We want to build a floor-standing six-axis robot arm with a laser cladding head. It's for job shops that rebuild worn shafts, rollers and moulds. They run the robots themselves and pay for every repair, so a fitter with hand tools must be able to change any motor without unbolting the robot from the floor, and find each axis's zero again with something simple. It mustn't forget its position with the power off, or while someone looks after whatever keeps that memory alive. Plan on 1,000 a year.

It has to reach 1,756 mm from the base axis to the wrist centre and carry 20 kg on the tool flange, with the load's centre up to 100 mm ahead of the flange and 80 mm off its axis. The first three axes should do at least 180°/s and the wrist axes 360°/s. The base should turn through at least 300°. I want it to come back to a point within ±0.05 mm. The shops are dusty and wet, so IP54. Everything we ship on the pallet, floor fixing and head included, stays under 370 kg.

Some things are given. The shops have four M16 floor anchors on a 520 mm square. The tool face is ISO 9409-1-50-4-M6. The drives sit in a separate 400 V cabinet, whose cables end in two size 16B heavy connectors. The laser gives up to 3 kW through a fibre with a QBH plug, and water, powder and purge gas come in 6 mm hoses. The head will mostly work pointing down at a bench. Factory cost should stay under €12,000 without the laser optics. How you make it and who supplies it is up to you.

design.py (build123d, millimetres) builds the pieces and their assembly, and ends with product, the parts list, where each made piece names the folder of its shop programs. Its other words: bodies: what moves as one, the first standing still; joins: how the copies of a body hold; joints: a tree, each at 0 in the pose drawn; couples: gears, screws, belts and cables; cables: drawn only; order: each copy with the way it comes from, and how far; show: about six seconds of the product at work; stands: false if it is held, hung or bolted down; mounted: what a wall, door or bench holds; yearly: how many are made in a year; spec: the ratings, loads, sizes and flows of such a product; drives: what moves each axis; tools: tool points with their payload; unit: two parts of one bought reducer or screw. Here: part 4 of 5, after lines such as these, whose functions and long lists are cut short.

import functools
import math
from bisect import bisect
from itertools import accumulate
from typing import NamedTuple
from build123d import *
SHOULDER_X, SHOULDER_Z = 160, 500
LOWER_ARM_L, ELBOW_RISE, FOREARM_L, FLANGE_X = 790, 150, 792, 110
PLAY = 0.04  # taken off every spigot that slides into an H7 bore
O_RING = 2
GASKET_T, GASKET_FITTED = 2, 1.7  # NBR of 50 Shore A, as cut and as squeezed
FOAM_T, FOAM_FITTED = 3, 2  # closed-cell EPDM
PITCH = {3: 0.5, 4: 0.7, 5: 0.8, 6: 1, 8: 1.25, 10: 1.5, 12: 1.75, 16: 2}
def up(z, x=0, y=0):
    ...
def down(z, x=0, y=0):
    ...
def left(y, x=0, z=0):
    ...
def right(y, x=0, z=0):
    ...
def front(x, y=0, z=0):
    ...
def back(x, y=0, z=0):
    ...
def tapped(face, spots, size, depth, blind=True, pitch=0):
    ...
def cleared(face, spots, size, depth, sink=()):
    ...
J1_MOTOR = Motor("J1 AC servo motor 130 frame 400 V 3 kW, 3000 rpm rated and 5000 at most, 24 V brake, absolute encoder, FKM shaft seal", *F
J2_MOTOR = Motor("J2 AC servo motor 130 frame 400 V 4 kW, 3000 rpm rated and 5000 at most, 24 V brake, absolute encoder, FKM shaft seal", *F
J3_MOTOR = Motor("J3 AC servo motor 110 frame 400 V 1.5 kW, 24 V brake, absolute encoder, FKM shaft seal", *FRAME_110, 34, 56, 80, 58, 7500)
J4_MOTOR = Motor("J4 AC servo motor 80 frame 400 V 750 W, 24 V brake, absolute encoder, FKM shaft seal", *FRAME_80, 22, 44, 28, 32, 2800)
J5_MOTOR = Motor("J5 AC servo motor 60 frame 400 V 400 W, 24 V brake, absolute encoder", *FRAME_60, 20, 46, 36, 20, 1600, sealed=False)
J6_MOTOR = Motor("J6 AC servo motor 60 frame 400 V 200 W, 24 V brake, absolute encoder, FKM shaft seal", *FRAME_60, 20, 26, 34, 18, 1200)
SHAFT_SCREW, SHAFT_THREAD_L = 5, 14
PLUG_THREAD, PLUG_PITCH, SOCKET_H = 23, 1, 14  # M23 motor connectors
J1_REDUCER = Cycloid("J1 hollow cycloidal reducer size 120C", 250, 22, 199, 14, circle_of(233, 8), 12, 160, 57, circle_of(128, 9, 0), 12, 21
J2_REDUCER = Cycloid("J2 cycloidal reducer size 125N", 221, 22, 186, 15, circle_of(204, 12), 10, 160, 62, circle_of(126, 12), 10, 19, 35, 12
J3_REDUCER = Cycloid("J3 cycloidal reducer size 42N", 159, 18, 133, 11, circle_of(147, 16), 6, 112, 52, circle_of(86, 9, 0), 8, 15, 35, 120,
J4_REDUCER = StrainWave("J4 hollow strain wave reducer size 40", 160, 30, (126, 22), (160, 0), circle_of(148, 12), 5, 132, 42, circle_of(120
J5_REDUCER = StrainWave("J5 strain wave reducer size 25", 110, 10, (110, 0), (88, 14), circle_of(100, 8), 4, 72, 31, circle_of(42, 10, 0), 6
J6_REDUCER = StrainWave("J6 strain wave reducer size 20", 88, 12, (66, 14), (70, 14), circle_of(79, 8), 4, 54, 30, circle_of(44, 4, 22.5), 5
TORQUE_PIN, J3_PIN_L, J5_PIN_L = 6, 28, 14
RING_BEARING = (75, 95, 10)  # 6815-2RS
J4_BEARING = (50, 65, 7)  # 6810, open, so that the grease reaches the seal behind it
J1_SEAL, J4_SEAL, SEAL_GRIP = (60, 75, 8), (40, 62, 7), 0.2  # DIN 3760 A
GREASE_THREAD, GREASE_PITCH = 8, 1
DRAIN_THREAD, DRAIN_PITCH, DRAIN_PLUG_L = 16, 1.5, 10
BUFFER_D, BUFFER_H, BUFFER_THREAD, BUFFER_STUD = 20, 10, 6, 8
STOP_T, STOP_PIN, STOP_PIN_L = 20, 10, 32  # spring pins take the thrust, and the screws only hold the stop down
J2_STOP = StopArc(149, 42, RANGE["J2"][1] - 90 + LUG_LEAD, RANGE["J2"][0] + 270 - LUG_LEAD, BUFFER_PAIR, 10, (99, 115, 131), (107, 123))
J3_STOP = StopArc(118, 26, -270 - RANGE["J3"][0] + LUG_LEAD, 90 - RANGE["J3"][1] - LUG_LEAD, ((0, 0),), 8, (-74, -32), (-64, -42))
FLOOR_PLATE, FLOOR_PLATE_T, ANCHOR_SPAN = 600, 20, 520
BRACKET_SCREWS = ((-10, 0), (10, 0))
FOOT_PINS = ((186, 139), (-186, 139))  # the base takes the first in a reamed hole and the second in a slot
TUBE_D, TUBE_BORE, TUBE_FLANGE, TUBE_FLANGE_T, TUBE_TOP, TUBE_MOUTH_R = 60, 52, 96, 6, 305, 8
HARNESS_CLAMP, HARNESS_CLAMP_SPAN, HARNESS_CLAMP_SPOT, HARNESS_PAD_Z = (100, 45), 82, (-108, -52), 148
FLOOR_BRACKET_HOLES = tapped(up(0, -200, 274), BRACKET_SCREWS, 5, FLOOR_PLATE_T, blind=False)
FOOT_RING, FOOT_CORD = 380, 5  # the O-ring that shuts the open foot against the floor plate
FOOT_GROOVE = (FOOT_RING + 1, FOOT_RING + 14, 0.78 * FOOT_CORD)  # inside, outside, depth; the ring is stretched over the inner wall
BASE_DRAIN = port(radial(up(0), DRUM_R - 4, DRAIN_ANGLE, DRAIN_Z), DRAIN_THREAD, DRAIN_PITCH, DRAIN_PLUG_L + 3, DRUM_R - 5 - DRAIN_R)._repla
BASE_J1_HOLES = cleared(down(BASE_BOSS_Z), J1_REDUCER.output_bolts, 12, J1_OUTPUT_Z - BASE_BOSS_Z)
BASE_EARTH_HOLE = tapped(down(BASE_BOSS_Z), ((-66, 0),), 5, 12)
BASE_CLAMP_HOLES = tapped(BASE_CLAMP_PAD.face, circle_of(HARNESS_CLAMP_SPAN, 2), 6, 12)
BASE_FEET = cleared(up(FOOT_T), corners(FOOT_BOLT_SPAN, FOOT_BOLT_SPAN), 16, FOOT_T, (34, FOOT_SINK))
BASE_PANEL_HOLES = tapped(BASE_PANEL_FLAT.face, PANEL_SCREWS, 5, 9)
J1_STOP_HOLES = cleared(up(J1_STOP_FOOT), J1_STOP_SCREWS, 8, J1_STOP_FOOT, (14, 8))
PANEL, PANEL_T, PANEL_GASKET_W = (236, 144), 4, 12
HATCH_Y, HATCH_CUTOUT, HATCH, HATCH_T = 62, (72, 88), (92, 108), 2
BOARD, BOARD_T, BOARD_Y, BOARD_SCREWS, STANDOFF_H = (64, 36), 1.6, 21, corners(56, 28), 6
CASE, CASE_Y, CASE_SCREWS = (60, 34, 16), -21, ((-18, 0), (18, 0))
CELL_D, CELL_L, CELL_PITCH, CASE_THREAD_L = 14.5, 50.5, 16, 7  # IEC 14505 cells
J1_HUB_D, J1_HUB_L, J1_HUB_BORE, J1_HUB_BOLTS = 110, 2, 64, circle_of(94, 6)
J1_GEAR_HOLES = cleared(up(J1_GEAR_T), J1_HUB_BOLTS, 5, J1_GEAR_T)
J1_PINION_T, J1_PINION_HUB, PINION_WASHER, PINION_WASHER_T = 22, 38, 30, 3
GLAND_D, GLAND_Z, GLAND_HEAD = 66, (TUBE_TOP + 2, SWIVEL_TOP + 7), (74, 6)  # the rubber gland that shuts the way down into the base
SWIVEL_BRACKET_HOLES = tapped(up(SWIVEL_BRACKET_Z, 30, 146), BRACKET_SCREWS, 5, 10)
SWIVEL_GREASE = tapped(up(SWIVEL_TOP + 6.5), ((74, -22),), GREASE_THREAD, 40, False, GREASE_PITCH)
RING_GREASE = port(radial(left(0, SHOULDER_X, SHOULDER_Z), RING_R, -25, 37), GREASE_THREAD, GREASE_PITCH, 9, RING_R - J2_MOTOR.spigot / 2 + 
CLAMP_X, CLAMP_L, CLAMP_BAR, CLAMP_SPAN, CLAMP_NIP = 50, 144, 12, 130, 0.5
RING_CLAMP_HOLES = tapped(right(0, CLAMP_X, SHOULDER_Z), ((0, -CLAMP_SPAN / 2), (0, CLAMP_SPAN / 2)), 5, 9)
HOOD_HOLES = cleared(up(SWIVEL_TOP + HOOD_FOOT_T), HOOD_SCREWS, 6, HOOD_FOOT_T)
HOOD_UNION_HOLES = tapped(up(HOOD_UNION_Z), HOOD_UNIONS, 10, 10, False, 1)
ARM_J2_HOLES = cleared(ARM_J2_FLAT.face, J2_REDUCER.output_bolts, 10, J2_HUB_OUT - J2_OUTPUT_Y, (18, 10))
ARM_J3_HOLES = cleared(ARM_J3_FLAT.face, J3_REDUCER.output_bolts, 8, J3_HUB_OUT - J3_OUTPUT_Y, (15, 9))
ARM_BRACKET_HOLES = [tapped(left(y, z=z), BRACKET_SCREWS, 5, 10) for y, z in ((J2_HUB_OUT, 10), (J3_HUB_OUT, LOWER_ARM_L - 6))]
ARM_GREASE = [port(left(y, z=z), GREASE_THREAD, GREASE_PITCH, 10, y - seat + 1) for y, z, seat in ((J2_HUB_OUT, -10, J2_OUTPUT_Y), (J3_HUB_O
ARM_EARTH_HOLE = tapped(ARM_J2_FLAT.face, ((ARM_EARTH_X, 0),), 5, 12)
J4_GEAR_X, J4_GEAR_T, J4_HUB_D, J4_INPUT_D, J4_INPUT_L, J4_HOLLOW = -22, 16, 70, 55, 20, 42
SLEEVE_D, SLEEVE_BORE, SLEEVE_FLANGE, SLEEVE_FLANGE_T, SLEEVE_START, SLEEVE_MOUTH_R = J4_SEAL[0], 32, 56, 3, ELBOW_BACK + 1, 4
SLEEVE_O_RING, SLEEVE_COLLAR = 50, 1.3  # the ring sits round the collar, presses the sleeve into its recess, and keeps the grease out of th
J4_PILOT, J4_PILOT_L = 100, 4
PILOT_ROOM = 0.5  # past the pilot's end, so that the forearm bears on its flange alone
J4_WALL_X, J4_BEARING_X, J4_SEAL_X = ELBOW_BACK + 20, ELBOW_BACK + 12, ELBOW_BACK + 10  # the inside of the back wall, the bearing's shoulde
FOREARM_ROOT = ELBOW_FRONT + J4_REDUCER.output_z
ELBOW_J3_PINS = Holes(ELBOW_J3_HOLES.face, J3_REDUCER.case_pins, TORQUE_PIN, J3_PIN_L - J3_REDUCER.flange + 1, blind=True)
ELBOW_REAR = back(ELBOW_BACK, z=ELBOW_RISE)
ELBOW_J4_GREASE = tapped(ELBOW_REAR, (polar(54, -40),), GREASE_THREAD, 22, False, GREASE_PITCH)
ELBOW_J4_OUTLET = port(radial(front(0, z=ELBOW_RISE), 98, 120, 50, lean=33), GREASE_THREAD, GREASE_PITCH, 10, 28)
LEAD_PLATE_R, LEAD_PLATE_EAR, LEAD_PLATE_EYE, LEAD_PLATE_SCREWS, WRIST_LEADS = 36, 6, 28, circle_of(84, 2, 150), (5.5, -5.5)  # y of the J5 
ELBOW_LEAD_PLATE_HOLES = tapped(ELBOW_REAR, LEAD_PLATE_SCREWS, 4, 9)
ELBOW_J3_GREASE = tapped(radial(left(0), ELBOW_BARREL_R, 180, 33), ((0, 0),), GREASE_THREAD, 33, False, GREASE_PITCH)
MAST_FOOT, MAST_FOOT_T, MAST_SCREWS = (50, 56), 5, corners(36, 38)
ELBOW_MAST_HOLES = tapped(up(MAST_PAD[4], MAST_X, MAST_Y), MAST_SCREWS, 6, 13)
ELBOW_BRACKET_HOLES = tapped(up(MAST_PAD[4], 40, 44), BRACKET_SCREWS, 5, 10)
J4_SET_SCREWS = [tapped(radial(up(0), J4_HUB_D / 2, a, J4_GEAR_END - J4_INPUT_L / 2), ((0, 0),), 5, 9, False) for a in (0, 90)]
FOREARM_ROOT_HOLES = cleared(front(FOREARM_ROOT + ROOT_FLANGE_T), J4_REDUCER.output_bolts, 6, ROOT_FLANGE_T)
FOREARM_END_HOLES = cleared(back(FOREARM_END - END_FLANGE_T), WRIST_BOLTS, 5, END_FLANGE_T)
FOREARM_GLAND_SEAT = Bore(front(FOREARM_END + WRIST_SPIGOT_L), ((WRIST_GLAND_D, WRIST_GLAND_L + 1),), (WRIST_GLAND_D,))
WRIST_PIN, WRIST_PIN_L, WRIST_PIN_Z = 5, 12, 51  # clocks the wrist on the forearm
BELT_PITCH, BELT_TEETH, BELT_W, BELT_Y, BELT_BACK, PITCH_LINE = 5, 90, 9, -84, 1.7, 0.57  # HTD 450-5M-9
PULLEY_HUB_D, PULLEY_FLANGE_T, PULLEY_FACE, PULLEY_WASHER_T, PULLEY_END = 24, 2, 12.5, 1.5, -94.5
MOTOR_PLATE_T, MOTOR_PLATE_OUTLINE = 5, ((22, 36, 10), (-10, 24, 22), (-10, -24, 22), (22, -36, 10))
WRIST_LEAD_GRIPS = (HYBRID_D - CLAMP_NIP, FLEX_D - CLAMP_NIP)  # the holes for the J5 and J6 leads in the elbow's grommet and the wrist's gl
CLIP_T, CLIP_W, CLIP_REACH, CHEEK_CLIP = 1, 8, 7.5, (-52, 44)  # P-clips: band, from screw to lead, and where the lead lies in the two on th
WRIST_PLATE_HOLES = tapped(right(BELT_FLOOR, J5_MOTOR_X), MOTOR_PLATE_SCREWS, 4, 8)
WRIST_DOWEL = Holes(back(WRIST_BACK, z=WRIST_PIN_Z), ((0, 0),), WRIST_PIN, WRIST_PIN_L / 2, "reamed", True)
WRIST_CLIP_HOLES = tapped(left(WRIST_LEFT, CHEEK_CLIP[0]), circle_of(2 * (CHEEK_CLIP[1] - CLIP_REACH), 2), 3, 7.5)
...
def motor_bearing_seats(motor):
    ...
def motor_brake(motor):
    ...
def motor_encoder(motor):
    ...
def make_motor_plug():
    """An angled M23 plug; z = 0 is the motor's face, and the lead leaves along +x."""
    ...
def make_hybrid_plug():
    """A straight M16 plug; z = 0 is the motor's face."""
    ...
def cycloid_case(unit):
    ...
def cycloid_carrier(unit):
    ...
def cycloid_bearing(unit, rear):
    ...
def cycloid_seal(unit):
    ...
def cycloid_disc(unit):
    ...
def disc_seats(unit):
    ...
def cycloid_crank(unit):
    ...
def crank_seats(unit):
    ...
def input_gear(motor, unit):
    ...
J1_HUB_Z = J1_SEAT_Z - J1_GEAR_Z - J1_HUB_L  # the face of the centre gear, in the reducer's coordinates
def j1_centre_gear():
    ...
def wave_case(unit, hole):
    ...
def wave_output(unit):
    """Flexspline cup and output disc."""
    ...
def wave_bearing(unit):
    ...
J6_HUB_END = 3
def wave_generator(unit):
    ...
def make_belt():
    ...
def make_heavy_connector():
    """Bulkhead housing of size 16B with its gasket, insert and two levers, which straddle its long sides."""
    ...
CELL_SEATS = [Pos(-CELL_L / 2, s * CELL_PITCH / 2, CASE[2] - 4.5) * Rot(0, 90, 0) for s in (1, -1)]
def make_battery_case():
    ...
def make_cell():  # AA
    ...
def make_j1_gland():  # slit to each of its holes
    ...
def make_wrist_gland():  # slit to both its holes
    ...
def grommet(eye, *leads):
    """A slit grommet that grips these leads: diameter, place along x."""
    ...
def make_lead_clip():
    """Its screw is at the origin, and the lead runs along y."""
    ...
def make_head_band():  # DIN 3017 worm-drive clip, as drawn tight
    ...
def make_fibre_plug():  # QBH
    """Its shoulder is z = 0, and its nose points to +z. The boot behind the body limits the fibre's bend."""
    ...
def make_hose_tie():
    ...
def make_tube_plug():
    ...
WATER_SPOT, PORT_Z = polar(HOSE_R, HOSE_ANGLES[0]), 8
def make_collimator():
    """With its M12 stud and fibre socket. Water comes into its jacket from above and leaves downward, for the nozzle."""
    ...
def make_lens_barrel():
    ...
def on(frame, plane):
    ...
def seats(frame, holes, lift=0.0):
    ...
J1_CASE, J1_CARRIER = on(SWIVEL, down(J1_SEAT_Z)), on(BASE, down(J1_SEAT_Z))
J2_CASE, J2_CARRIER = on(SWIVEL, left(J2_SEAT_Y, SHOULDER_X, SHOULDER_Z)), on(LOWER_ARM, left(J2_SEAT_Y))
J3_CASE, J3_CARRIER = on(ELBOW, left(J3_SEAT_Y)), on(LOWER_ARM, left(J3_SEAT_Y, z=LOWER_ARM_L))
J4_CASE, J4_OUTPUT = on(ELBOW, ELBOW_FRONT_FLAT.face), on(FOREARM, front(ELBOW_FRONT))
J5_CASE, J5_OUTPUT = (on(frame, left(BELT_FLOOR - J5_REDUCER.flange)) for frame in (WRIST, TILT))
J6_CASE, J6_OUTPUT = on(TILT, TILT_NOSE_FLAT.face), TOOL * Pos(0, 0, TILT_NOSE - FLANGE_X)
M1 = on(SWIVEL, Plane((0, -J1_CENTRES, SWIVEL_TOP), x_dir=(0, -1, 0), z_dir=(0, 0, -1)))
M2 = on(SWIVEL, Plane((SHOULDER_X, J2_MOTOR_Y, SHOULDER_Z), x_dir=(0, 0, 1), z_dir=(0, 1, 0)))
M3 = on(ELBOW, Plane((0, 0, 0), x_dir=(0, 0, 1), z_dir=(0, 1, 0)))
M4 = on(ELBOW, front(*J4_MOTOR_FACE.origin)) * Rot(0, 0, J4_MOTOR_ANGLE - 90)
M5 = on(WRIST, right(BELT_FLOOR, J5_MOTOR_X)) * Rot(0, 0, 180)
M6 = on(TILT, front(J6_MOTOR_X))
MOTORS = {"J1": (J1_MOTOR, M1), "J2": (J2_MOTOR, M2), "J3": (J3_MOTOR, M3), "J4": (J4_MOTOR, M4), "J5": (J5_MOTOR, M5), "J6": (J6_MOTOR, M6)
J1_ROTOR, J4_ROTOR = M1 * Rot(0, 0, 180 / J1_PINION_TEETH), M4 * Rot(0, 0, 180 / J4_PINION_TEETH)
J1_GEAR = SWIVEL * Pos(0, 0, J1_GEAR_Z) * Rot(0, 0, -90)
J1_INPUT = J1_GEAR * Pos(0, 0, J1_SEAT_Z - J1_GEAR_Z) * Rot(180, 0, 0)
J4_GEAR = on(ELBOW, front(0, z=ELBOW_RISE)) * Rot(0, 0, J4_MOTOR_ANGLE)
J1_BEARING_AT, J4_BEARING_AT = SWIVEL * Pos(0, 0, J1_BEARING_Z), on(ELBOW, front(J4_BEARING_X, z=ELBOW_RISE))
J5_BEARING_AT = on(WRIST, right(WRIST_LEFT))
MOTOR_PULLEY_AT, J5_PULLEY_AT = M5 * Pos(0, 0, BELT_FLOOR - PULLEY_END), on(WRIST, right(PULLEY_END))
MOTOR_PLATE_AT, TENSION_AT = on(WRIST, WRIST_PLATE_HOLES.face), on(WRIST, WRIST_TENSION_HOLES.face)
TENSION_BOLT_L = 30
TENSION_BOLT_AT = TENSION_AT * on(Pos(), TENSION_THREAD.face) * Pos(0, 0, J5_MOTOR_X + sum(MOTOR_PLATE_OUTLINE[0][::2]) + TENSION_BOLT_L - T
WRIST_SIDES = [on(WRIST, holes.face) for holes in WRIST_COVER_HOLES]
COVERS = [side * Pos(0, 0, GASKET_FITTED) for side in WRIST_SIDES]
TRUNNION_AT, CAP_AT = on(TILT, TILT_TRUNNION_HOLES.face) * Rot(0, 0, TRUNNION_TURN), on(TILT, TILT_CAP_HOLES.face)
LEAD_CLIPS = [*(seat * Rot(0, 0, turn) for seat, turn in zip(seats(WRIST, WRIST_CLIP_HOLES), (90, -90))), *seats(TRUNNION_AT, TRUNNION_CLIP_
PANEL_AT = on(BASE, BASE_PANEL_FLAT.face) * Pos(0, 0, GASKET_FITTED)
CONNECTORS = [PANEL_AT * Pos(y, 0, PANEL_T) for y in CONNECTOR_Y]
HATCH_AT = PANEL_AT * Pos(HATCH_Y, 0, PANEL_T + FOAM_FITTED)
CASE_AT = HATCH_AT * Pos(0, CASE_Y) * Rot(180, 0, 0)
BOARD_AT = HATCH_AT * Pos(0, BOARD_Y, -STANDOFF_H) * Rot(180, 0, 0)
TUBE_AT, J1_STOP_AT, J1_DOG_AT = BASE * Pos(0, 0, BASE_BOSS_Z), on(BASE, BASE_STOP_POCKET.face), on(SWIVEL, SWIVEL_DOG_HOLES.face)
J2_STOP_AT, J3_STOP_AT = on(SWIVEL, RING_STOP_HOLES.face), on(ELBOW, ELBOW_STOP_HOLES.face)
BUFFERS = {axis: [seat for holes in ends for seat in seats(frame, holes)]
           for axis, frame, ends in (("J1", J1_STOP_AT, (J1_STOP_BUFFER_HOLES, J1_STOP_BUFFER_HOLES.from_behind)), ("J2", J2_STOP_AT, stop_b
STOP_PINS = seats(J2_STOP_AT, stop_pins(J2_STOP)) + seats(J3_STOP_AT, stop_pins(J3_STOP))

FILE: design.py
BRACKETS = [on(frame, holes.face) for frame, holes in ((BASE, FLOOR_BRACKET_HOLES), (SWIVEL, SWIVEL_BRACKET_HOLES), (LOWER_ARM, ARM_BRACKET_HOLES[0]), (LOWER_ARM, ARM_BRACKET_HOLES[1]), (ELBOW, ELBOW_BRACKET_HOLES))]
BRACKETS[2] *= Rot(0, 0, 180)
EYES = [on(bracket, left(BRACKET_REACH, z=BRACKET_EYE_Z)) for bracket in BRACKETS]
CLAMPS = [on(SWIVEL, Plane((CLAMP_X + s * CLAMP_BAR / 2, -CLAMP_BAR, SHOULDER_Z), x_dir=(0, 0, 1), z_dir=(-s, 0, 0))) for s in (1, -1)]
HARNESS_CLAMP_AT = on(BASE, front(*HARNESS_CLAMP_SPOT, HARNESS_PAD_Z - HARNESS_CLAMP[1])) * Pos(0, 0, -CLAMP_BAR / 2)
BASE_GLAND_AT = HARNESS_CLAMP_AT * Pos(0, 0, CLAMP_BAR - GLAND_Z[1])
LEAD_PLATE_AT, SLEEVE_AT = on(ELBOW, ELBOW_REAR), on(FOREARM, front(FOREARM_ROOT + SLEEVE_FLANGE_T))
LEAD_EYE = LEAD_PLATE_AT * Pos(0, 0, BRACKET_T)
MAST_FOOT_AT = on(ELBOW, ELBOW_MAST_HOLES.face)
MAST = MAST_FOOT_AT * Pos(0, 0, MAST_FOOT_T)
MAST_BAR_AT = on(MAST, front(-MAST_H * math.tan(math.radians(MAST_RAKE)) - MAST_BAR_BACK, z=MAST_H + MAST_TUBE / 2))
MAST_POST_AT = MAST * Rot(0, -MAST_RAKE, 0)
TIES = [MAST_POST_AT * Pos(0, 0, POST_TIE_Z) * Rot(0, 0, 90), *(MAST_BAR_AT * Pos(0, 0, z) for z in BAR_TIES)]
TUBE_ENDS = [on(MAST_BAR_AT, down(0)), on(MAST_BAR_AT, up(MAST_BAR_L))]
COUPLING_AT = on(ELBOW, Plane((40, 246, 226), z_dir=(0, -0.6, 0.8)))
HEAD = TOOL * Rot(0, 0, HEAD_TURN)
BARREL_AT, HOLDER_AT, FIBRE_PLUG_AT = HEAD * Pos(0, 0, OPTICS_Z + COLLIMATOR[1]), HEAD * Pos(0, 0, NOZZLE_Z), HEAD * Pos(*FIBRE_SPOT, OPTICS_Z + PORT_Z)
HOSE_ELBOWS = [*(on(HOLDER_AT, holes.face) for holes in (*HOLDER_WATER, *HOLDER_POWDER)), on(BARREL_AT, BARREL_PORT.face)]  # water in and out, powder twice, purge gas
NOZZLE_O_RINGS = [HOLDER_AT * Pos(0, 0, (z0 + z1) / 2) for _, z0, z1 in NOZZLE_SEALS]
PLUGS = [on(frame, socket) * Rot(0, 0, turn) for motor, frame, turn in ((J1_MOTOR, M1, 90), (J2_MOTOR, M2, 90), (J3_MOTOR, M3, -90)) for socket in motor.sockets]
HYBRID_PLUGS = {axis: on(frame, motor.hybrid_socket.face) for axis, (motor, frame) in MOTORS.items() if motor.frame <= 80}

GREASE_INLETS = [seats(frame, holes)[0] for frame, holes in ((SWIVEL, SWIVEL_GREASE), (SWIVEL, RING_GREASE), (ELBOW, ELBOW_J3_GREASE), (ELBOW, ELBOW_J4_GREASE))]
GREASE_OUTLETS = [on(frame, holes.face) for frame, holes in ((BASE, BASE_DRAIN), *((LOWER_ARM, holes) for holes in ARM_GREASE), (ELBOW, ELBOW_J4_OUTLET))]


class Screws(NamedTuple):
    """ISO 4762 screws of class 12.9, and the body that each is on."""

    size: int
    length: int
    seats: list
    body: str


def motor_screws(axis, length, body):
    motor, frame = MOTORS[axis]
    return Screws(motor.bolt, length, seats(frame, cleared(down(-motor.flange), motor.bolts, motor.bolt, motor.flange)), body)


def case_screws(unit, frame, length, body, face=None):
    return Screws(unit.case_bolt, length, seats(frame, cleared(face or up(unit.flange), unit.case_bolts, unit.case_bolt, unit.flange)), body)


def bracket_screws(k, body):
    return Screws(5, 10, seats(BRACKETS[k], cleared(up(BRACKET_T), BRACKET_SCREWS, 5, BRACKET_T)), body)


FOOT_WASHER_T, PLATE_WASHER_T, TERMINAL_T = 3.5, 0.8, 1
PLATE_WASHERS = seats(WRIST, WRIST_PLATE_HOLES, MOTOR_PLATE_T)
SCREWS = {
    "Foot screw": Screws(16, 40, seats(BASE, BASE_FEET, FOOT_WASHER_T), "base"),
    "Tube screw": Screws(5, 16, seats(TUBE_AT, TUBE_HOLES), "base"),
    "Earth screw": Screws(5, 10, seats(BASE, BASE_EARTH_HOLE, TERMINAL_T), "base"),
    "Harness clamp screw": Screws(6, 100, seats(BASE, BASE_CLAMP_HOLES, 2 * HARNESS_CLAMP[1]), "base"),
    "J1 output screw": Screws(12, 45, seats(BASE, BASE_J1_HOLES), "base"),
    "J1 stop screw": Screws(8, 16, seats(J1_STOP_AT, J1_STOP_HOLES), "base"),
    "Connector plate screw": Screws(5, 12, seats(BASE, BASE_PANEL_HOLES, GASKET_FITTED + PANEL_T), "base"),
    "Connector screw": Screws(4, 8, seats(PANEL_AT, PANEL_CONNECTOR_HOLES, 4), "base"),
    "Battery cover screw": Screws(4, 8, seats(PANEL_AT, PANEL_HATCH_HOLES, FOAM_FITTED + HATCH_T), "base"),
    "Battery case screw": Screws(3, 8, [HATCH_AT * Pos(x, CASE_Y, HATCH_T) for x, _ in CASE_SCREWS], "base"),
    "Board screw": Screws(3, 8, [BOARD_AT * Pos(x, y, BOARD_T) for x, y in BOARD_SCREWS], "base"),
    "Floor bracket screw": bracket_screws(0, "base"),
    "J1 case screw": case_screws(J1_REDUCER, J1_CASE, 40, "swivel"),
    "J1 dog screw": Screws(8, 16, seats(J1_DOG_AT, J1_STOP_HOLES), "swivel"),
    "J1 gear screw": Screws(5, 25, seats(J1_GEAR, J1_GEAR_HOLES), "J1 gear"),
    "J1 pinion screw": Screws(SHAFT_SCREW, 16, [M1 * Pos(0, 0, J1_PINION.end + PINION_WASHER_T)], "J1 rotor"),
    "J1 motor screw": motor_screws("J1", 25, "swivel"),
    "J2 case screw": case_screws(J2_REDUCER, J2_CASE, 40, "swivel"),
    "J2 gear screw": Screws(SHAFT_SCREW, 16, [M2 * Pos(0, 0, J2_MOTOR.shaft_l + 6)], "J2 rotor"),
    "J2 motor screw": motor_screws("J2", 25, "swivel"),
    "J2 stop screw": Screws(J2_STOP.bolt, 25, seats(J2_STOP_AT, stop_holes(J2_STOP)), "swivel"),
    "Hood screw": Screws(6, 16, seats(SWIVEL, HOOD_HOLES), "swivel"),
    "Lead clamp screw": Screws(5, 30, seats(SWIVEL, RING_CLAMP_HOLES, 2 * CLAMP_BAR), "swivel"),
    "Deck bracket screw": bracket_screws(1, "swivel"),
    "J2 output screw": Screws(10, 40, seats(LOWER_ARM, ARM_J2_HOLES), "lower arm"),
    "J3 output screw": Screws(8, 40, seats(LOWER_ARM, ARM_J3_HOLES), "lower arm"),
    "Arm earth screw": Screws(5, 10, seats(LOWER_ARM, ARM_EARTH_HOLE, TERMINAL_T), "lower arm"),
    "Shoulder bracket screw": bracket_screws(2, "lower arm"),
    "Arm bracket screw": bracket_screws(3, "lower arm"),
    "J3 case screw": case_screws(J3_REDUCER, J3_CASE, 30, "elbow"),
    "J3 gear screw": Screws(SHAFT_SCREW, 16, [M3 * Pos(0, 0, J3_MOTOR.shaft_l + 6)], "J3 rotor"),
    "J3 motor screw": motor_screws("J3", 25, "elbow"),
    "J3 stop screw": Screws(J3_STOP.bolt, 25, seats(J3_STOP_AT, stop_holes(J3_STOP)), "elbow"),
    "J4 case screw": case_screws(J4_REDUCER, J4_CASE, 40, "elbow"),
    "J4 pinion screw": Screws(SHAFT_SCREW, 16, [M4 * Pos(0, 0, J4_PINION.end + PINION_WASHER_T)], "J4 rotor"),
    "J4 motor screw": motor_screws("J4", 20, "elbow"),
    "Lead plate screw": Screws(4, 10, seats(ELBOW, ELBOW_LEAD_PLATE_HOLES, BRACKET_T), "elbow"),
    "Mast screw": Screws(6, 16, seats(ELBOW, ELBOW_MAST_HOLES, MAST_FOOT_T), "elbow"),
    "Elbow bracket screw": bracket_screws(4, "elbow"),
    "Forearm screw": Screws(6, 35, seats(FOREARM, FOREARM_ROOT_HOLES), "forearm"),
    "Wrist screw": Screws(5, 25, seats(FOREARM, FOREARM_END_HOLES), "forearm"),
    "J5 case screw": case_screws(J5_REDUCER, J5_CASE, 20, "forearm", down(0)),
    "J5 motor screw": motor_screws("J5", 12, "forearm"),
    "Motor plate screw": Screws(4, 12, [seat * Pos(0, 0, PLATE_WASHER_T) for seat in PLATE_WASHERS], "forearm"),
    "Tension block screw": Screws(4, 16, seats(TENSION_AT, TENSION_HOLES), "forearm"),
    "Belt cover screw": Screws(4, 12, seats(COVERS[0], COVER_HOLES), "forearm"),
    "Cable cover screw": Screws(4, 12, seats(COVERS[1], COVER_HOLES), "forearm"),
    "Cheek clip screw": Screws(3, 8, seats(WRIST, WRIST_CLIP_HOLES, 2 * CLIP_T), "forearm"),
    "Wrist blanking screw": Screws(6, 8, seats(WRIST, WRIST_GUIDE_HOLE), "forearm"),
    "J5 output screw": Screws(J5_REDUCER.output_bolt, 12, seats(TILT, TILT_J5_HOLES), "tilt"),
    "Trunnion screw": Screws(4, 20, seats(TRUNNION_AT, TRUNNION_HOLES), "tilt"),
    "Trunnion clip screw": Screws(3, 8, seats(TRUNNION_AT, TRUNNION_CLIP_HOLE, 2 * CLIP_T), "tilt"),
    "Tilt blanking screw": Screws(5, 8, seats(TILT, TILT_GUIDE_HOLE), "tilt"),
    "J6 case screw": case_screws(J6_REDUCER, J6_CASE, 20, "tilt"),
    "J6 motor screw": motor_screws("J6", 14, "tilt"),
    "J6 hub screw": Screws(SHAFT_SCREW, 12, [J6_CASE * Pos(0, 0, J6_HUB_END)], "J6 rotor"),
    "Motor cap screw": Screws(3, 8, seats(TILT, TILT_CAP_HOLES, CAP_WALL), "tilt"),
    "Flange screw": Screws(5, 16, seats(TOOL, FLANGE_J6_HOLES), "tool"),
    "Head screw": Screws(6, 16, seats(TOOL, STEM_HOLES), "tool"),
}


def many(places, piece):
    return [place * piece for place in places]


def screws(name):
    return many(SCREWS[name].seats, cap_screw(*SCREWS[name][:2]))


if __name__ == "__main__":
    assembly = Compound(children=[
        BASE * make_floor_plate(),  # Floor plate-1
        BASE * make_base(),  # Base-1
        *many([BASE * Pos(x, y, -FLOOR_PLATE_T) for x, y in FOOT_PINS], dowel(12, 45)),  # Foot pin
        *many(seats(BASE, BASE_FEET), ring(16.2, 24.4, 0, FOOT_WASHER_T)),  # Foot washer
        BASE * Pos(0, 0, FOOT_GROOVE[2] / 2) * Solid.make_torus((FOOT_RING + FOOT_CORD) / 2, FOOT_CORD / 2),  # Foot O-ring-1
        TUBE_AT * make_cable_tube(),  # Cable tube-1
        TUBE_AT * Rot(180, 0, 0) * IN_GROOVE * o_ring(TUBE_D),  # Tube O-ring-1
        *many(seats(BASE, BASE_EARTH_HOLE) + seats(LOWER_ARM, ARM_EARTH_HOLE), ring(5.3, 11, 0, TERMINAL_T)),  # Earth terminal
        J1_STOP_AT * make_j1_stop(),  # J1 stop-1
        J1_DOG_AT * make_j1_dog(),  # J1 dog-1
        *many(sum(BUFFERS.values(), []), make_buffer()),  # Buffer
        *many(STOP_PINS, spring_pin(STOP_PIN, STOP_PIN_L)),  # Stop pin
        *many(seats(ELBOW, ELBOW_J3_PINS, J3_REDUCER.flange), spring_pin(TORQUE_PIN, J3_PIN_L)),  # J3 case pin
        *many(seats(TILT, TILT_J5_PINS, J5_PIN_L / 2), spring_pin(TORQUE_PIN, J5_PIN_L)),  # J5 output pin
        PANEL_AT * Pos(0, 0, -GASKET_FITTED) * make_plate_gasket(),  # Plate gasket-1
        PANEL_AT * make_connector_plate(),  # Connector plate-1
        *many(CONNECTORS, make_heavy_connector()),  # Heavy connector
        HATCH_AT * Pos(0, 0, -FOAM_FITTED) * make_cover_gasket(),  # Cover gasket-1
        HATCH_AT * make_battery_cover(),  # Battery cover-1
        *many([seat * Rot(180, 0, 0) for seat in seats(HATCH_AT, STANDOFF_HOLES)], ring(3, STANDOFF_HOLES.d, 0, HATCH_T + STANDOFF_H)),  # Standoff
        BOARD_AT * make_battery_board(),  # Battery board-1
        CASE_AT * make_battery_case(),  # Battery case-1
        *many([CASE_AT * seat for seat in CELL_SEATS], make_cell()),  # Cell
        *many(BRACKETS, make_harness_bracket()),  # Harness bracket
        EYES[0] * grommet(BRACKET_EYE, (2 * BUNDLE_R, 0)),  # Bundle grommet-1
        *many(EYES[1:], grommet(BRACKET_EYE, (CONDUIT_D, 0))),  # Grommet
        J1_CASE * cycloid_case(J1_REDUCER),  # J1 case-1
        J1_CASE * cycloid_seal(J1_REDUCER),  # J1 oil seal-1
        J1_CASE * Rot(180, 0, 0) * IN_GROOVE * o_ring(J1_REDUCER.spigot),  # J1 case O-ring-1
        J1_CARRIER * cycloid_carrier(J1_REDUCER),  # J1 carrier-1
        J1_CARRIER * cycloid_bearing(J1_REDUCER, False),  # J1 front bearing-1
        J1_CARRIER * cycloid_bearing(J1_REDUCER, True),  # J1 rear bearing-1
        *many([J1_CARRIER * seat for seat in disc_seats(J1_REDUCER)], cycloid_disc(J1_REDUCER)),  # J1 cycloid disc
        *many([J1_CARRIER * seat for seat in crank_seats(J1_REDUCER)], cycloid_crank(J1_REDUCER)),  # J1 crank
        M1 * motor_flange(J1_MOTOR),  # J1 motor flange-1
        M1 * motor_seal(J1_MOTOR),  # J1 motor seal-1
        M1 * motor_stator(J1_MOTOR),  # J1 stator-1
        M1 * motor_housing(J1_MOTOR),  # J1 motor housing-1
        *many([M1 * seat for seat in motor_bearing_seats(J1_MOTOR)], motor_bearing(J1_MOTOR)),  # J1 motor bearing
        M1 * motor_brake(J1_MOTOR),  # J1 brake-1
        M1 * motor_encoder(J1_MOTOR),  # J1 encoder-1
        M1 * encoder_cap(J1_MOTOR),  # J1 encoder cap-1
        J1_ROTOR * motor_rotor(J1_MOTOR),  # J1 rotor-1
        J1_INPUT * j1_centre_gear(),  # J1 centre gear-1
        J1_GEAR * make_j1_gear(),  # J1 gear-1
        *many([J1_BEARING_AT, J5_BEARING_AT], bearing_ring(RING_BEARING, False)),  # Thin bearing inner ring
        *many([J1_BEARING_AT, J5_BEARING_AT], bearing_ring(RING_BEARING, True)),  # Thin bearing outer ring
        J1_BEARING_AT * Pos(0, 0, 12) * lip_seal(J1_SEAL),  # J1 lip seal-1
        J1_ROTOR * make_j1_pinion(),  # J1 pinion-1
        *many([M1 * Pos(0, 0, J1_PINION.end), M4 * Pos(0, 0, J4_PINION.end)], make_pinion_washer()),  # Pinion washer
        SWIVEL * make_swivel(),  # Swivel-1
        *many([SWIVEL, BASE_GLAND_AT], make_j1_gland()),  # J1 gland
        *many([HARNESS_CLAMP_AT * Rot(0, 0, turn) for turn in (0, 180)], make_harness_clamp()),  # Harness clamp
        SWIVEL * make_harness_hood(),  # Harness hood-1
        *many(CLAMPS, make_lead_clamp()),  # Lead clamp
        *many(seats(SWIVEL, HOOD_UNION_HOLES), make_air_union()),  # Air union
        *many(GREASE_INLETS, make_grease_nipple()),  # Grease nipple
        GREASE_OUTLETS[0] * set_screw(DRAIN_THREAD, DRAIN_PLUG_L, 8),  # Drain plug-1
        *many(GREASE_OUTLETS[1:], set_screw(GREASE_THREAD, 8, 4)),  # Grease plug
        *many(PLUGS, make_motor_plug()),  # Motor plug
        *many(HYBRID_PLUGS.values(), make_hybrid_plug()),  # Hybrid plug
        J2_CASE * cycloid_case(J2_REDUCER),  # J2 case-1
        J2_CASE * cycloid_seal(J2_REDUCER),  # J2 oil seal-1
        J2_CASE * Rot(180, 0, 0) * IN_GROOVE * o_ring(J2_REDUCER.spigot),  # J2 case O-ring-1
        J2_CARRIER * cycloid_carrier(J2_REDUCER),  # J2 carrier-1
        J2_CARRIER * cycloid_bearing(J2_REDUCER, False),  # J2 front bearing-1
        J2_CARRIER * cycloid_bearing(J2_REDUCER, True),  # J2 rear bearing-1
        *many([J2_CARRIER * seat for seat in disc_seats(J2_REDUCER)], cycloid_disc(J2_REDUCER)),  # J2 cycloid disc
        *many([J2_CARRIER * seat for seat in crank_seats(J2_REDUCER)], cycloid_crank(J2_REDUCER)),  # J2 crank
        M2 * motor_flange(J2_MOTOR),  # J2 motor flange-1
        M2 * motor_seal(J2_MOTOR),  # J2 motor seal-1
        M2 * motor_stator(J2_MOTOR),  # J2 stator-1
        M2 * motor_housing(J2_MOTOR),  # J2 motor housing-1
        *many([M2 * seat for seat in motor_bearing_seats(J2_MOTOR)], motor_bearing(J2_MOTOR)),  # J2 motor bearing
        M2 * motor_brake(J2_MOTOR),  # J2 brake-1
        M2 * motor_encoder(J2_MOTOR),  # J2 encoder-1
        M2 * encoder_cap(J2_MOTOR),  # J2 encoder cap-1
        M2 * motor_rotor(J2_MOTOR),  # J2 rotor-1
        M2 * input_gear(J2_MOTOR, J2_REDUCER),  # J2 input gear-1
        J2_STOP_AT * make_j2_stop(),  # J2 stop-1
        LOWER_ARM * make_lower_arm(),  # Lower arm-1
        J3_CASE * cycloid_case(J3_REDUCER),  # J3 case-1
        J3_CASE * cycloid_seal(J3_REDUCER),  # J3 oil seal-1
        J3_CASE * Rot(180, 0, 0) * IN_GROOVE * o_ring(J3_REDUCER.spigot),  # J3 case O-ring-1
        J3_CARRIER * cycloid_carrier(J3_REDUCER),  # J3 carrier-1
        J3_CARRIER * cycloid_bearing(J3_REDUCER, False),  # J3 front bearing-1
        J3_CARRIER * cycloid_bearing(J3_REDUCER, True),  # J3 rear bearing-1
        *many([J3_CARRIER * seat for seat in disc_seats(J3_REDUCER)], cycloid_disc(J3_REDUCER)),  # J3 cycloid disc
        *many([J3_CARRIER * seat for seat in crank_seats(J3_REDUCER)], cycloid_crank(J3_REDUCER)),  # J3 crank
        M3 * motor_flange(J3_MOTOR),  # J3 motor flange-1
        M3 * motor_seal(J3_MOTOR),  # J3 motor seal-1
        M3 * motor_stator(J3_MOTOR),  # J3 stator-1
        M3 * motor_housing(J3_MOTOR),  # J3 motor housing-1
        *many([M3 * seat for seat in motor_bearing_seats(J3_MOTOR)], motor_bearing(J3_MOTOR)),  # J3 motor bearing
        M3 * motor_brake(J3_MOTOR),  # J3 brake-1
        M3 * motor_encoder(J3_MOTOR),  # J3 encoder-1
        M3 * encoder_cap(J3_MOTOR),  # J3 encoder cap-1
        M3 * motor_rotor(J3_MOTOR),  # J3 rotor-1
        M3 * input_gear(J3_MOTOR, J3_REDUCER),  # J3 input gear-1
        J3_STOP_AT * make_j3_stop(),  # J3 stop-1
        ELBOW * make_elbow_housing(),  # Elbow housing-1
        *many([frame * IN_GROOVE for frame in (M1, M2)], o_ring(J1_MOTOR.spigot)),  # Motor O-ring
        M3 * IN_GROOVE * o_ring(J3_MOTOR.spigot),  # J3 motor O-ring-1
        *many([frame * Pos(0, 0, unit.output_z) * IN_GROOVE for frame, unit in ((J2_CARRIER, J2_REDUCER), (J3_CARRIER, J3_REDUCER))], o_ring(J2_REDUCER.hollow + 14)),  # Output O-ring
        J1_CARRIER * Pos(0, 0, J1_REDUCER.output_z) * IN_GROOVE * o_ring(J1_REDUCER.hollow + 14),  # J1 output O-ring-1
        J4_CASE * wave_case(J4_REDUCER, J4_INPUT_D),  # J4 circular spline-1
        J4_CASE * wave_bearing(J4_REDUCER),  # J4 crossed rollers-1
        J4_OUTPUT * wave_output(J4_REDUCER),  # J4 flexspline-1
        J4_CASE * wave_generator(J4_REDUCER),  # J4 wave generator-1
        M4 * motor_flange(J4_MOTOR),  # J4 motor flange-1
        M4 * motor_seal(J4_MOTOR),  # J4 motor seal-1
        M4 * motor_stator(J4_MOTOR),  # J4 stator-1
        M4 * motor_housing(J4_MOTOR),  # J4 motor housing-1
        *many([M4 * seat for seat in motor_bearing_seats(J4_MOTOR)], motor_bearing(J4_MOTOR)),  # J4 motor bearing
        M4 * motor_brake(J4_MOTOR),  # J4 brake-1
        M4 * motor_encoder(J4_MOTOR),  # J4 encoder-1
        M4 * encoder_cap(J4_MOTOR),  # J4 encoder cap-1
        J4_ROTOR * motor_rotor(J4_MOTOR),  # J4 rotor-1
        J4_CASE * Rot(180, 0, 0) * IN_GROOVE * o_ring(J4_REDUCER.rear[0]),  # J4 case O-ring-1
        M4 * IN_GROOVE * o_ring(J4_MOTOR.spigot),  # J4 motor O-ring-1
        J4_GEAR * make_j4_gear(),  # J4 gear-1
        *many([on(J4_GEAR, holes.face) * Pos(0, 0, 6 - (J4_HUB_D - J4_INPUT_D + PLAY) / 2) for holes in J4_SET_SCREWS], set_screw(5, 6, 2.5)),  # J4 set screw
        J4_BEARING_AT * bearing_ring(J4_BEARING, False),  # J4 bearing inner ring-1
        J4_BEARING_AT * bearing_ring(J4_BEARING, True),  # J4 bearing outer ring-1
        on(ELBOW, back(J4_SEAL_X, z=ELBOW_RISE)) * lip_seal(J4_SEAL),  # J4 lip seal-1
        LEAD_PLATE_AT * make_lead_plate(),  # Lead plate-1
        LEAD_EYE * grommet(LEAD_PLATE_EYE + 2 * SEAL_GRIP, *zip(WRIST_LEAD_GRIPS, WRIST_LEADS)),  # Twin grommet-1
        J4_ROTOR * make_j4_pinion(),  # J4 pinion-1
        SLEEVE_AT * make_cable_sleeve(),  # Cable sleeve-1
        SLEEVE_AT * Pos(0, 0, (J4_PILOT_L + PILOT_ROOM - SLEEVE_FLANGE_T) / 2) * o_ring(SLEEVE_O_RING - 1),  # Sleeve O-ring-1
        FOREARM * make_forearm(),  # Forearm-1
        on(FOREARM, FOREARM_GLAND_SEAT.face) * make_wrist_gland(),  # Wrist gland-1
        WRIST * make_wrist_body(),  # Wrist body-1

        on(WRIST, WRIST_DOWEL.face) * Pos(0, 0, -WRIST_DOWEL.depth) * dowel(WRIST_PIN, WRIST_PIN_L),  # Wrist pin-1
        *many(WRIST_SIDES, make_wrist_gasket()),  # Wrist gasket
        *many(COVERS, make_wrist_cover()),  # Wrist cover
        J5_CASE * wave_case(J5_REDUCER, 18),  # J5 circular spline-1
        J5_CASE * wave_bearing(J5_REDUCER),  # J5 crossed rollers-1
        J5_OUTPUT * wave_output(J5_REDUCER),  # J5 flexspline-1
        J5_CASE * wave_generator(J5_REDUCER),  # J5 wave generator-1
        M5 * motor_flange(J5_MOTOR),  # J5 motor flange-1
        M5 * motor_stator(J5_MOTOR),  # J5 stator-1
        M5 * motor_housing(J5_MOTOR),  # J5 motor housing-1
        *many([M5 * seat for seat in motor_bearing_seats(J5_MOTOR)], motor_bearing(J5_MOTOR)),  # J5 motor bearing
        M5 * motor_brake(J5_MOTOR),  # J5 brake-1
        M5 * motor_encoder(J5_MOTOR),  # J5 encoder-1
        M5 * encoder_cap(J5_MOTOR),  # J5 encoder cap-1
        M5 * motor_rotor(J5_MOTOR),  # J5 rotor-1
        MOTOR_PLATE_AT * make_motor_plate(),  # Motor plate-1
        *many(PLATE_WASHERS, ring(4.3, 9, 0, PLATE_WASHER_T)),  # Plate washer
        TENSION_AT * make_tension_block(),  # Tension block-1
        TENSION_BOLT_AT * hexagon(7, 2.8, ring(0, 4, -TENSION_BOLT_L, 0)),  # Tension bolt-1
        on(TENSION_AT, TENSION_THREAD.face) * hexagon(7, 3.2, hole=4),  # Tension nut-1
        MOTOR_PULLEY_AT * make_motor_pulley(),  # Motor pulley-1
        J5_PULLEY_AT * make_j5_pulley(),  # J5 pulley-1
        on(WRIST, right(BELT_Y)) * make_belt(),  # Belt-1
        MOTOR_PULLEY_AT * make_motor_pulley_washer(),  # Motor pulley washer-1
        J5_PULLEY_AT * make_j5_pulley_washer(),  # J5 pulley washer-1
        *many([frame * Pos(0, 0, PULLEY_WASHER_T) for frame in (MOTOR_PULLEY_AT, J5_PULLEY_AT)], make_button_screw()),  # Pulley screw
        TILT * make_tilt_housing(),  # Tilt housing-1
        TRUNNION_AT * make_trunnion(),  # Trunnion-1
        *many(LEAD_CLIPS, make_lead_clip()),  # Lead clip
        CAP_AT * make_motor_cap(),  # Motor cap-1
        J6_CASE * wave_case(J6_REDUCER, J6_REDUCER.ring_d),  # J6 circular spline-1
        J6_CASE * wave_bearing(J6_REDUCER),  # J6 crossed rollers-1
        J6_OUTPUT * wave_output(J6_REDUCER),  # J6 flexspline-1
        J6_CASE * wave_generator(J6_REDUCER),  # J6 wave generator-1
        J6_CASE * Rot(180, 0, 0) * IN_GROOVE * o_ring(J6_REDUCER.rear[0]),  # J6 case O-ring-1
        M6 * IN_GROOVE * o_ring(J6_MOTOR.spigot),  # J6 motor O-ring-1
        M6 * motor_flange(J6_MOTOR),  # J6 motor flange-1
        M6 * motor_seal(J6_MOTOR),  # J6 motor seal-1
        M6 * motor_stator(J6_MOTOR),  # J6 stator-1
        M6 * motor_housing(J6_MOTOR),  # J6 motor housing-1
        *many([M6 * seat for seat in motor_bearing_seats(J6_MOTOR)], motor_bearing(J6_MOTOR)),  # J6 motor bearing
        M6 * motor_brake(J6_MOTOR),  # J6 brake-1
        M6 * motor_encoder(J6_MOTOR),  # J6 encoder-1
        M6 * encoder_cap(J6_MOTOR),  # J6 encoder cap-1
        M6 * motor_rotor(J6_MOTOR),  # J6 rotor-1
        TOOL * make_tool_flange(),  # Tool flange-1
        TOOL * Pos(*FLANGE_DOWEL.spots[0], -FLANGE_DOWEL.depth) * dowel(6, HEAD_PIN_L),  # Head pin-1
        TOOL * make_head_stem(),  # Head stem-1
        HEAD * Pos(0, 0, STEM_L) * make_hose_plate(),  # Hose plate-1
        HEAD * Pos(0, 0, STEM_L + HOSE_PLATE_T / 2) * make_head_band(),  # Head band-1
        FIBRE_PLUG_AT * make_fibre_plug(),  # Fibre plug-1
        HEAD * Pos(0, 0, OPTICS_Z) * make_collimator(),  # Collimator-1
        BARREL_AT * make_lens_barrel(),  # Lens barrel-1
        *many([TOOL * Pos(0, 0, z) for z in (OPTICS_Z + 60, NOZZLE_Z - 40, OPTICS_Z + COLLIMATOR[1] + WINDOW_Z)], ring(0, 20, 0, 4)),  # Lens
        HOLDER_AT * make_nozzle_holder(),  # Nozzle holder-1
        HOLDER_AT * make_nozzle(),  # Nozzle-1
        NOZZLE_O_RINGS[0] * nozzle_o_ring(NOZZLE_LANDS[0][0]),  # Upper nozzle O-ring-1
        NOZZLE_O_RINGS[1] * nozzle_o_ring(NOZZLE_LANDS[1][0]),  # Lower nozzle O-ring-1
        HOLDER_AT * make_nozzle_cap(),  # Nozzle cap-1
        *many(HOSE_ELBOWS, make_hose_elbow()),  # Hose elbow
        MAST_FOOT_AT * make_mast_foot(),  # Mast foot-1
        MAST_POST_AT * make_mast_post(),  # Mast post-1
        MAST_BAR_AT * make_mast_bar(),  # Mast bar-1
        MAST * Pos(BRACE_FOOT.position) * Rot(0, BRACE_ANGLE, 0) * make_mast_brace(),  # Mast brace-1
        *many(TUBE_ENDS, make_tube_plug()),  # Tube plug
        *many(TIES, make_hose_tie()),  # Hose tie
        *screws("Foot screw"),  # Foot screw
        *screws("Tube screw"),  # Tube screw
        *screws("Earth screw"),  # Earth screw
        *screws("Harness clamp screw"),  # Harness clamp screw
        *screws("J1 output screw"),  # J1 output screw
        *screws("J1 stop screw"),  # J1 stop screw
        *screws("Connector plate screw"),  # Connector plate screw
        *screws("Connector screw"),  # Connector screw
        *screws("Battery cover screw"),  # Battery cover screw
        *screws("Battery case screw"),  # Battery case screw
        *screws("Board screw"),  # Board screw
        *screws("Floor bracket screw"),  # Floor bracket screw
        *screws("J1 case screw"),  # J1 case screw
        *screws("J1 dog screw"),  # J1 dog screw
        *screws("J1 gear screw"),  # J1 gear screw
        *screws("J1 pinion screw"),  # J1 pinion screw
        *screws("J1 motor screw"),  # J1 motor screw
        *screws("J2 case screw"),  # J2 case screw
        *screws("J2 gear screw"),  # J2 gear screw
        *screws("J2 motor screw"),  # J2 motor screw
        *screws("J2 stop screw"),  # J2 stop screw
        *screws("Hood screw"),  # Hood screw
        *screws("Lead clamp screw"),  # Lead clamp screw
        *screws("Deck bracket screw"),  # Deck bracket screw
        *screws("J2 output screw"),  # J2 output screw
        *screws("J3 output screw"),  # J3 output screw
        *screws("Arm earth screw"),  # Arm earth screw
        *screws("Shoulder bracket screw"),  # Shoulder bracket screw
        *screws("Arm bracket screw"),  # Arm bracket screw
        *screws("J3 case screw"),  # J3 case screw
        *screws("J3 gear screw"),  # J3 gear screw
        *screws("J3 motor screw"),  # J3 motor screw
        *screws("J3 stop screw"),  # J3 stop screw
        *screws("J4 case screw"),  # J4 case screw
        *screws("J4 pinion screw"),  # J4 pinion screw
        *screws("J4 motor screw"),  # J4 motor screw
        *screws("Lead plate screw"),  # Lead plate screw
        *screws("Mast screw"),  # Mast screw
        *screws("Elbow bracket screw"),  # Elbow bracket screw
        *screws("Forearm screw"),  # Forearm screw
        *screws("Wrist screw"),  # Wrist screw
        *screws("J5 case screw"),  # J5 case screw
        *screws("J5 motor screw"),  # J5 motor screw
        *screws("Motor plate screw"),  # Motor plate screw
        *screws("Tension block screw"),  # Tension block screw
        *screws("Belt cover screw"),  # Belt cover screw
        *screws("Cable cover screw"),  # Cable cover screw
        *screws("Cheek clip screw"),  # Cheek clip screw
        *screws("Wrist blanking screw"),  # Wrist blanking screw
        *screws("J5 output screw"),  # J5 output screw
        *screws("Trunnion screw"),  # Trunnion screw
        *screws("Trunnion clip screw"),  # Trunnion clip screw
        *screws("Tilt blanking screw"),  # Tilt blanking screw
        *screws("J6 case screw"),  # J6 case screw
        *screws("J6 motor screw"),  # J6 motor screw
        *screws("J6 hub screw"),  # J6 hub screw
        *screws("Motor cap screw"),  # Motor cap screw
        *screws("Flange screw"),  # Flange screw
        *screws("Head screw"),  # Head screw
    ])


# ================================================================ the product
YELLOW, BLACK, STEEL, DARK = "#eaa126 paint", "black paint", "steel", "blackened steel"
ANODISED = "black anodised"
# The foundry delivers the A356 castings solution-treated and aged to T6.
IRON, CAST_ALLOY, GEAR_STEEL, PLATE, BAR_ALLOY = "ductile iron", "aluminium A356", "case-hardening steel 16MnCr5", "mild steel S235", "aluminium 6061-T6"
MAST_STEEL, SHEET_ALLOY = "structural steel S355", "aluminium 5052-H32"
MADE = {
    "Floor plate": (PLATE, "dark grey paint"), "Base": (IRON, YELLOW), "Cable tube": (PLATE, DARK), "J1 stop": (PLATE, DARK), "J1 dog": (PLATE, DARK),
    "Connector plate": (PLATE, "zinc steel"), "Battery cover": ("steel DC01", "zinc steel"), "Harness bracket": (PLATE, YELLOW), "J1 gear": (GEAR_STEEL, STEEL), "J1 pinion": (GEAR_STEEL, STEEL),
    "Pinion washer": ("steel DC01", DARK), "Swivel": (IRON, YELLOW), "Harness hood": (CAST_ALLOY, YELLOW), "J2 stop": (PLATE, YELLOW), "Lower arm": (IRON, YELLOW),
    "J3 stop": (PLATE, YELLOW), "Elbow housing": (CAST_ALLOY, YELLOW), "J4 gear": (GEAR_STEEL, STEEL), "J4 pinion": (GEAR_STEEL, STEEL),
    "Cable sleeve": (PLATE, DARK), "Forearm": (CAST_ALLOY, YELLOW), "Wrist body": (CAST_ALLOY, YELLOW),
    "Wrist cover": (CAST_ALLOY, YELLOW), "Motor plate": (PLATE, "zinc steel"), "Tension block": (PLATE, DARK), "Motor pulley": (BAR_ALLOY, "aluminium"),
    "J5 pulley": (BAR_ALLOY, "aluminium"), "Motor pulley washer": ("steel DC01", "zinc steel"), "J5 pulley washer": ("steel DC01", "zinc steel"),
    "Tilt housing": (CAST_ALLOY, YELLOW), "Trunnion": ("steel C45", DARK), "Tool flange": ("steel C45", DARK),
    "Head stem": (BAR_ALLOY, ANODISED), "Hose plate": (SHEET_ALLOY, "aluminium"), "Nozzle holder": ("brass C360", "black oxide"), "Nozzle": ("copper", "copper"), "Nozzle cap": ("copper", "copper"),
    "Lead clamp": (SHEET_ALLOY, "aluminium"), "Lead plate": (PLATE, YELLOW), "Harness clamp": (SHEET_ALLOY, "aluminium"),
    "Mast foot": (MAST_STEEL, YELLOW), "Mast post": (MAST_STEEL, YELLOW), "Mast bar": (MAST_STEEL, YELLOW), "Mast brace": (MAST_STEEL, YELLOW),
    "Plate gasket": ("rubber NBR", "black rubber"), "Wrist gasket": ("rubber NBR", "#b07a20 plastic"), "Cover gasket": ("foam", "black rubber"),
    "Battery board": ("FR4", "green plastic"), "Motor cap": ("ABS", "black plastic"),
}


def thread(male, d, a, b, pitch=0):
    return {"male": male, "d": d, "pitch": pitch or PITCH[d], "from": list(a), "to": list(b)}


def threads(*patterns):
    """The female threads of hole patterns."""
    return [thread(False, h.d, h.face.from_local_coords((x, y, 0)), h.face.from_local_coords((x, y, -h.depth)), h.pitch) for h in patterns for x, y in h.spots]


def stud(d, z0, z1, pitch=0):
    return [thread(True, d, (0, 0, z0), (0, 0, z1), pitch)]


def bought(name, finish, material, grams, tapping=None, **more):
    return {"bought": name, "finish": finish, "material": material, "grams": round(grams, 1), **({"threads": tapping} if tapping else {}), **more}


def copies(name, count=None):
    return [f"{name}-{k + 1}" for k in range(count or (len(SCREWS[name].seats) if name in SCREWS else 1))]


def every(*names):
    """All copies of these pieces; a name that ends in a number is that one copy."""
    return [copy for name in names for copy in ([name] if name[-1].isdigit() and "-" in name[-3:] else copies(name, COUNTS.get(name)))]


pieces = {name: {"folder": name.lower().replace(" ", "_"), "material": material, "finish": finish} for name, (material, finish) in MADE.items()}
for name, size, shoulder in (("Nozzle", NOZZLE_THREAD, NOZZLE_SEAT_Z), ("Nozzle cap", TIP_THREAD, HOLDER_L)):
    pieces[name]["threads"] = stud(size, shoulder - HEAD_THREAD_L, shoulder - THREAD_RELIEF[1], HEAD_PITCH)
pieces["Nozzle holder"]["threads"] = threads(*HOLDER_THREADS, *HOLDER_WATER, *HOLDER_POWDER)
pieces |= {name: {"bought": f"ISO4762 M{s.size}x{s.length}", "finish": DARK} for name, s in SCREWS.items()}
for name in ("Forearm screw", "J4 case screw", "Wrist screw", "Belt cover screw", "Cable cover screw"):
    pieces[name]["finish"] = "#c98a20 paint"  # painted over with the arm
pieces["Tilt blanking screw"]["finish"] = "zinc steel"
COUNTS = {"Foot pin": 2, "Foot washer": 4, "Heavy connector": 2, "Standoff": 4, "Cell": 2, "Air union": 2, "J4 set screw": 2, "Plate washer": 4, "Lens": 3, "Hose elbow": len(HOSE_ELBOWS), "Lead clamp": 2, "Tube plug": 2, "Hose tie": len(TIES),
          "Harness clamp": 2, "Lead clip": len(LEAD_CLIPS), "J3 case pin": 2, "J5 output pin": 2}

FIXED_PARTS = ("motor flange", "stator", "motor housing", "motor bearing", "brake", "encoder", "encoder cap")
for axis, (motor, _) in MOTORS.items():
    sockets = [thread(True, PLUG_THREAD, s.from_local_coords((0, 0, 2)), s.from_local_coords((0, 0, SOCKET_H)), PLUG_PITCH) for s in motor.sockets] if motor.frame > 80 else None
    pieces |= {
        f"{axis} motor flange": bought(motor.name, BLACK, "aluminium", 0.13 * motor.grams),
        f"{axis} stator": bought(motor.name, "aluminium" if axis == "J2" else BLACK, "steel", 0.42 * motor.grams, None if sockets else threads(motor.hybrid_socket)),
        f"{axis} motor housing": bought(motor.name, BLACK, "aluminium", 0.1 * motor.grams, sockets),
        f"{axis} encoder cap": bought(motor.name, BLACK, "aluminium", 0.02 * motor.grams),
        f"{axis} motor bearing": bought(motor.name, STEEL, "steel", 0.01 * motor.grams),
        f"{axis} brake": bought(motor.name, "zinc steel", "steel", 0.12 * motor.grams),
        f"{axis} encoder": bought(motor.name, "green plastic", "PC", 0.01 * motor.grams),
        f"{axis} rotor": bought(motor.name, STEEL, "steel", 0.19 * motor.grams, threads(tapped(up(motor.shaft_l), ((0, 0),), SHAFT_SCREW, SHAFT_THREAD_L))),
    }
    COUNTS[f"{axis} motor bearing"] = 2
    if motor.sealed:
        pieces[f"{axis} motor seal"] = bought(motor.name, "black rubber", "rubber FKM", 2)

CARRIER_PARTS = ("carrier", "front bearing", "rear bearing", "cycloid disc", "crank")
for axis, unit in (("J1", J1_REDUCER), ("J2", J2_REDUCER), ("J3", J3_REDUCER)):
    pieces |= {
        f"{axis} case": bought(unit.name, DARK, "steel", 0.32 * unit.grams),
        f"{axis} oil seal": bought(unit.name, "black rubber", "rubber", 0.002 * unit.grams),
        f"{axis} carrier": bought(unit.name, STEEL, "steel", 0.3 * unit.grams, threads(tapped(up(unit.output_z), unit.output_bolts, unit.output_bolt, unit.thread))),
        f"{axis} front bearing": bought(unit.name, "chrome", "steel", 0.02 * unit.grams),
        f"{axis} rear bearing": bought(unit.name, "chrome", "steel", 0.02 * unit.grams),
        f"{axis} cycloid disc": bought(unit.name, DARK, "steel", 0.13 * unit.grams),
        f"{axis} crank": bought(unit.name, STEEL, "steel", 0.02 * unit.grams),
        f"{axis} case O-ring": {"bought": f"ORING {unit.spigot + 1}x{O_RING}"},
    }
    COUNTS |= {f"{axis} cycloid disc": 2, f"{axis} crank": 3}

for axis, unit in (("J4", J4_REDUCER), ("J5", J5_REDUCER), ("J6", J6_REDUCER)):
    pieces |= {
        f"{axis} circular spline": bought(unit.name, YELLOW if axis == "J4" else DARK, "steel", 0.53 * unit.grams),
        f"{axis} flexspline": bought(unit.name, YELLOW if axis == "J4" else STEEL, "steel", 0.3 * unit.grams, threads(tapped(up(unit.output_z), unit.output_bolts, unit.output_bolt, unit.thread))),
        f"{axis} crossed rollers": bought(unit.name, "chrome", "steel", 0.02 * unit.grams),
        f"{axis} wave generator": bought(unit.name, STEEL, "steel", 0.15 * unit.grams),
    }
pieces["J5 wave generator"]["threads"] = threads(tapped(down(-J5_PULLEY.length - 0.5), ((0, 0),), SHAFT_SCREW, SHAFT_THREAD_L))

OPTICS = "laser cladding optics 3 kW with fibre socket"
pieces |= {
    "J1 centre gear": bought(J1_REDUCER.name, STEEL, "steel", 0.028 * J1_REDUCER.grams, threads(tapped(down(J1_HUB_Z), J1_HUB_BOLTS, 5, 10))),
    "J2 input gear": bought(J2_REDUCER.name, STEEL, "steel", 230),
    "J3 input gear": bought(J3_REDUCER.name, STEEL, "steel", 230),
    "Foot pin": {"bought": "ISO2338 12x45"},
    "Head pin": {"bought": f"ISO2338 6x{HEAD_PIN_L}"},
    "Wrist pin": {"bought": f"ISO2338 {WRIST_PIN}x{WRIST_PIN_L}"},
    "Stop pin": bought(f"slotted spring pin ISO 8752 {STOP_PIN} x {STOP_PIN_L}", DARK, "spring steel", 12),
    "J3 case pin": bought(f"slotted spring pin ISO 8752 {TORQUE_PIN} x {J3_PIN_L}", DARK, "spring steel", 3.8),
    "J5 output pin": bought(f"slotted spring pin ISO 8752 {TORQUE_PIN} x {J5_PIN_L}", DARK, "spring steel", 1.9),
    "Foot washer": bought("lock washer DIN 7980 M16", DARK, "steel", 7),
    "Plate washer": {"bought": "ISO7089 M4"},
    "Standoff": {"bought": "STANDOFF M3x8"},
    "Pulley screw": {"bought": "ISO7380 M5x12"},
    "J4 set screw": {"bought": "ISO4026 M5x6"},
    "Tension bolt": {"bought": f"ISO4017 M4x{TENSION_BOLT_L}"},
    "Tension nut": {"bought": "ISO4032 M4"},
    "Foot O-ring": {"bought": f"ORING {FOOT_RING}x{FOOT_CORD}"},
    "Tube O-ring": {"bought": f"ORING {TUBE_D + 1}x{O_RING}"},
    "Motor O-ring": {"bought": f"ORING {J1_MOTOR.spigot + 1}x{O_RING}"},
    "J3 motor O-ring": {"bought": f"ORING {J3_MOTOR.spigot + 1}x{O_RING}"},
    "J4 motor O-ring": {"bought": f"ORING {J4_MOTOR.spigot + 1}x{O_RING}"},
    "J4 case O-ring": {"bought": f"ORING {J4_REDUCER.rear[0] + 1}x{O_RING}"},
    "J6 motor O-ring": {"bought": f"ORING {J6_MOTOR.spigot + 1}x{O_RING}"},
    "J6 case O-ring": {"bought": f"ORING {J6_REDUCER.rear[0] + 1}x{O_RING}"},
    "Output O-ring": {"bought": f"ORING {J2_REDUCER.hollow + 15}x{O_RING}"},
    "J1 output O-ring": {"bought": f"ORING {J1_REDUCER.hollow + 15}x{O_RING}"},
    "Sleeve O-ring": {"bought": f"ORING {SLEEVE_O_RING}x{O_RING}"},
    **{f"{name} nozzle O-ring": {"bought": f"ORING {bore - 2 * NOZZLE_CORD:g}x{NOZZLE_CORD}", "material": "rubber FKM"} for name, (bore, *_) in zip(("Upper", "Lower"), NOZZLE_LANDS)},
    "Cell": bought("lithium thionyl chloride primary cell ER14505 3.6 V", "#6a3fa0 plastic", "steel", 19),
    "Battery case": bought("battery case for two AA cells, with leads", "black plastic", "PP", 14, threads(tapped(down(0), CASE_SCREWS, 3, CASE_THREAD_L))),
    "Earth terminal": bought("ring terminal M5", "tin", "copper", 0.6),
    "Buffer": bought("polyurethane buffer 20 x 10, 92 Shore A, with M6 stud", "black rubber", "TPU", 8, stud(BUFFER_THREAD, 0, -BUFFER_STUD)),
    "Heavy connector": bought("heavy connector size 16B, bulkhead housing with keyed modular insert 500 V 40 A", "grey paint", "aluminium", 250),
    "Grommet": bought("slit grommet 34 x 26", "black rubber", "rubber NBR", 7),
    "Bundle grommet": bought("slit grommet 34 x 20", "black rubber", "rubber NBR", 9),
    "Twin grommet": bought("slit grommet 28 for a 10 and a 6 mm lead", "black rubber", "rubber NBR", 7),
    "Lead clip": bought("P-clip for 6 mm cable, with M3 hole", "black plastic", "PA6", 0.4),
    "J1 gland": bought("slit multi-lead cable gland insert 66, twelve ways, IP54", "black rubber", "rubber NBR", 55),
    "Wrist gland": bought("slit multi-lead cable gland insert 60, for a 10 and a 6 mm lead", "black rubber", "rubber NBR", 55),
    "Thin bearing inner ring": bought("ball bearing 6815-2RS, 75 x 95 x 10", STEEL, "steel", 65),
    "Thin bearing outer ring": bought("ball bearing 6815-2RS, 75 x 95 x 10", STEEL, "steel", 85),
    "J4 bearing inner ring": bought("ball bearing 6810, open, 50 x 65 x 7", STEEL, "steel", 22),
    "J4 bearing outer ring": bought("ball bearing 6810, open, 50 x 65 x 7", STEEL, "steel", 30),
    "J1 lip seal": bought("shaft seal 60 x 75 x 8 NBR", "black rubber", "rubber NBR", 15),
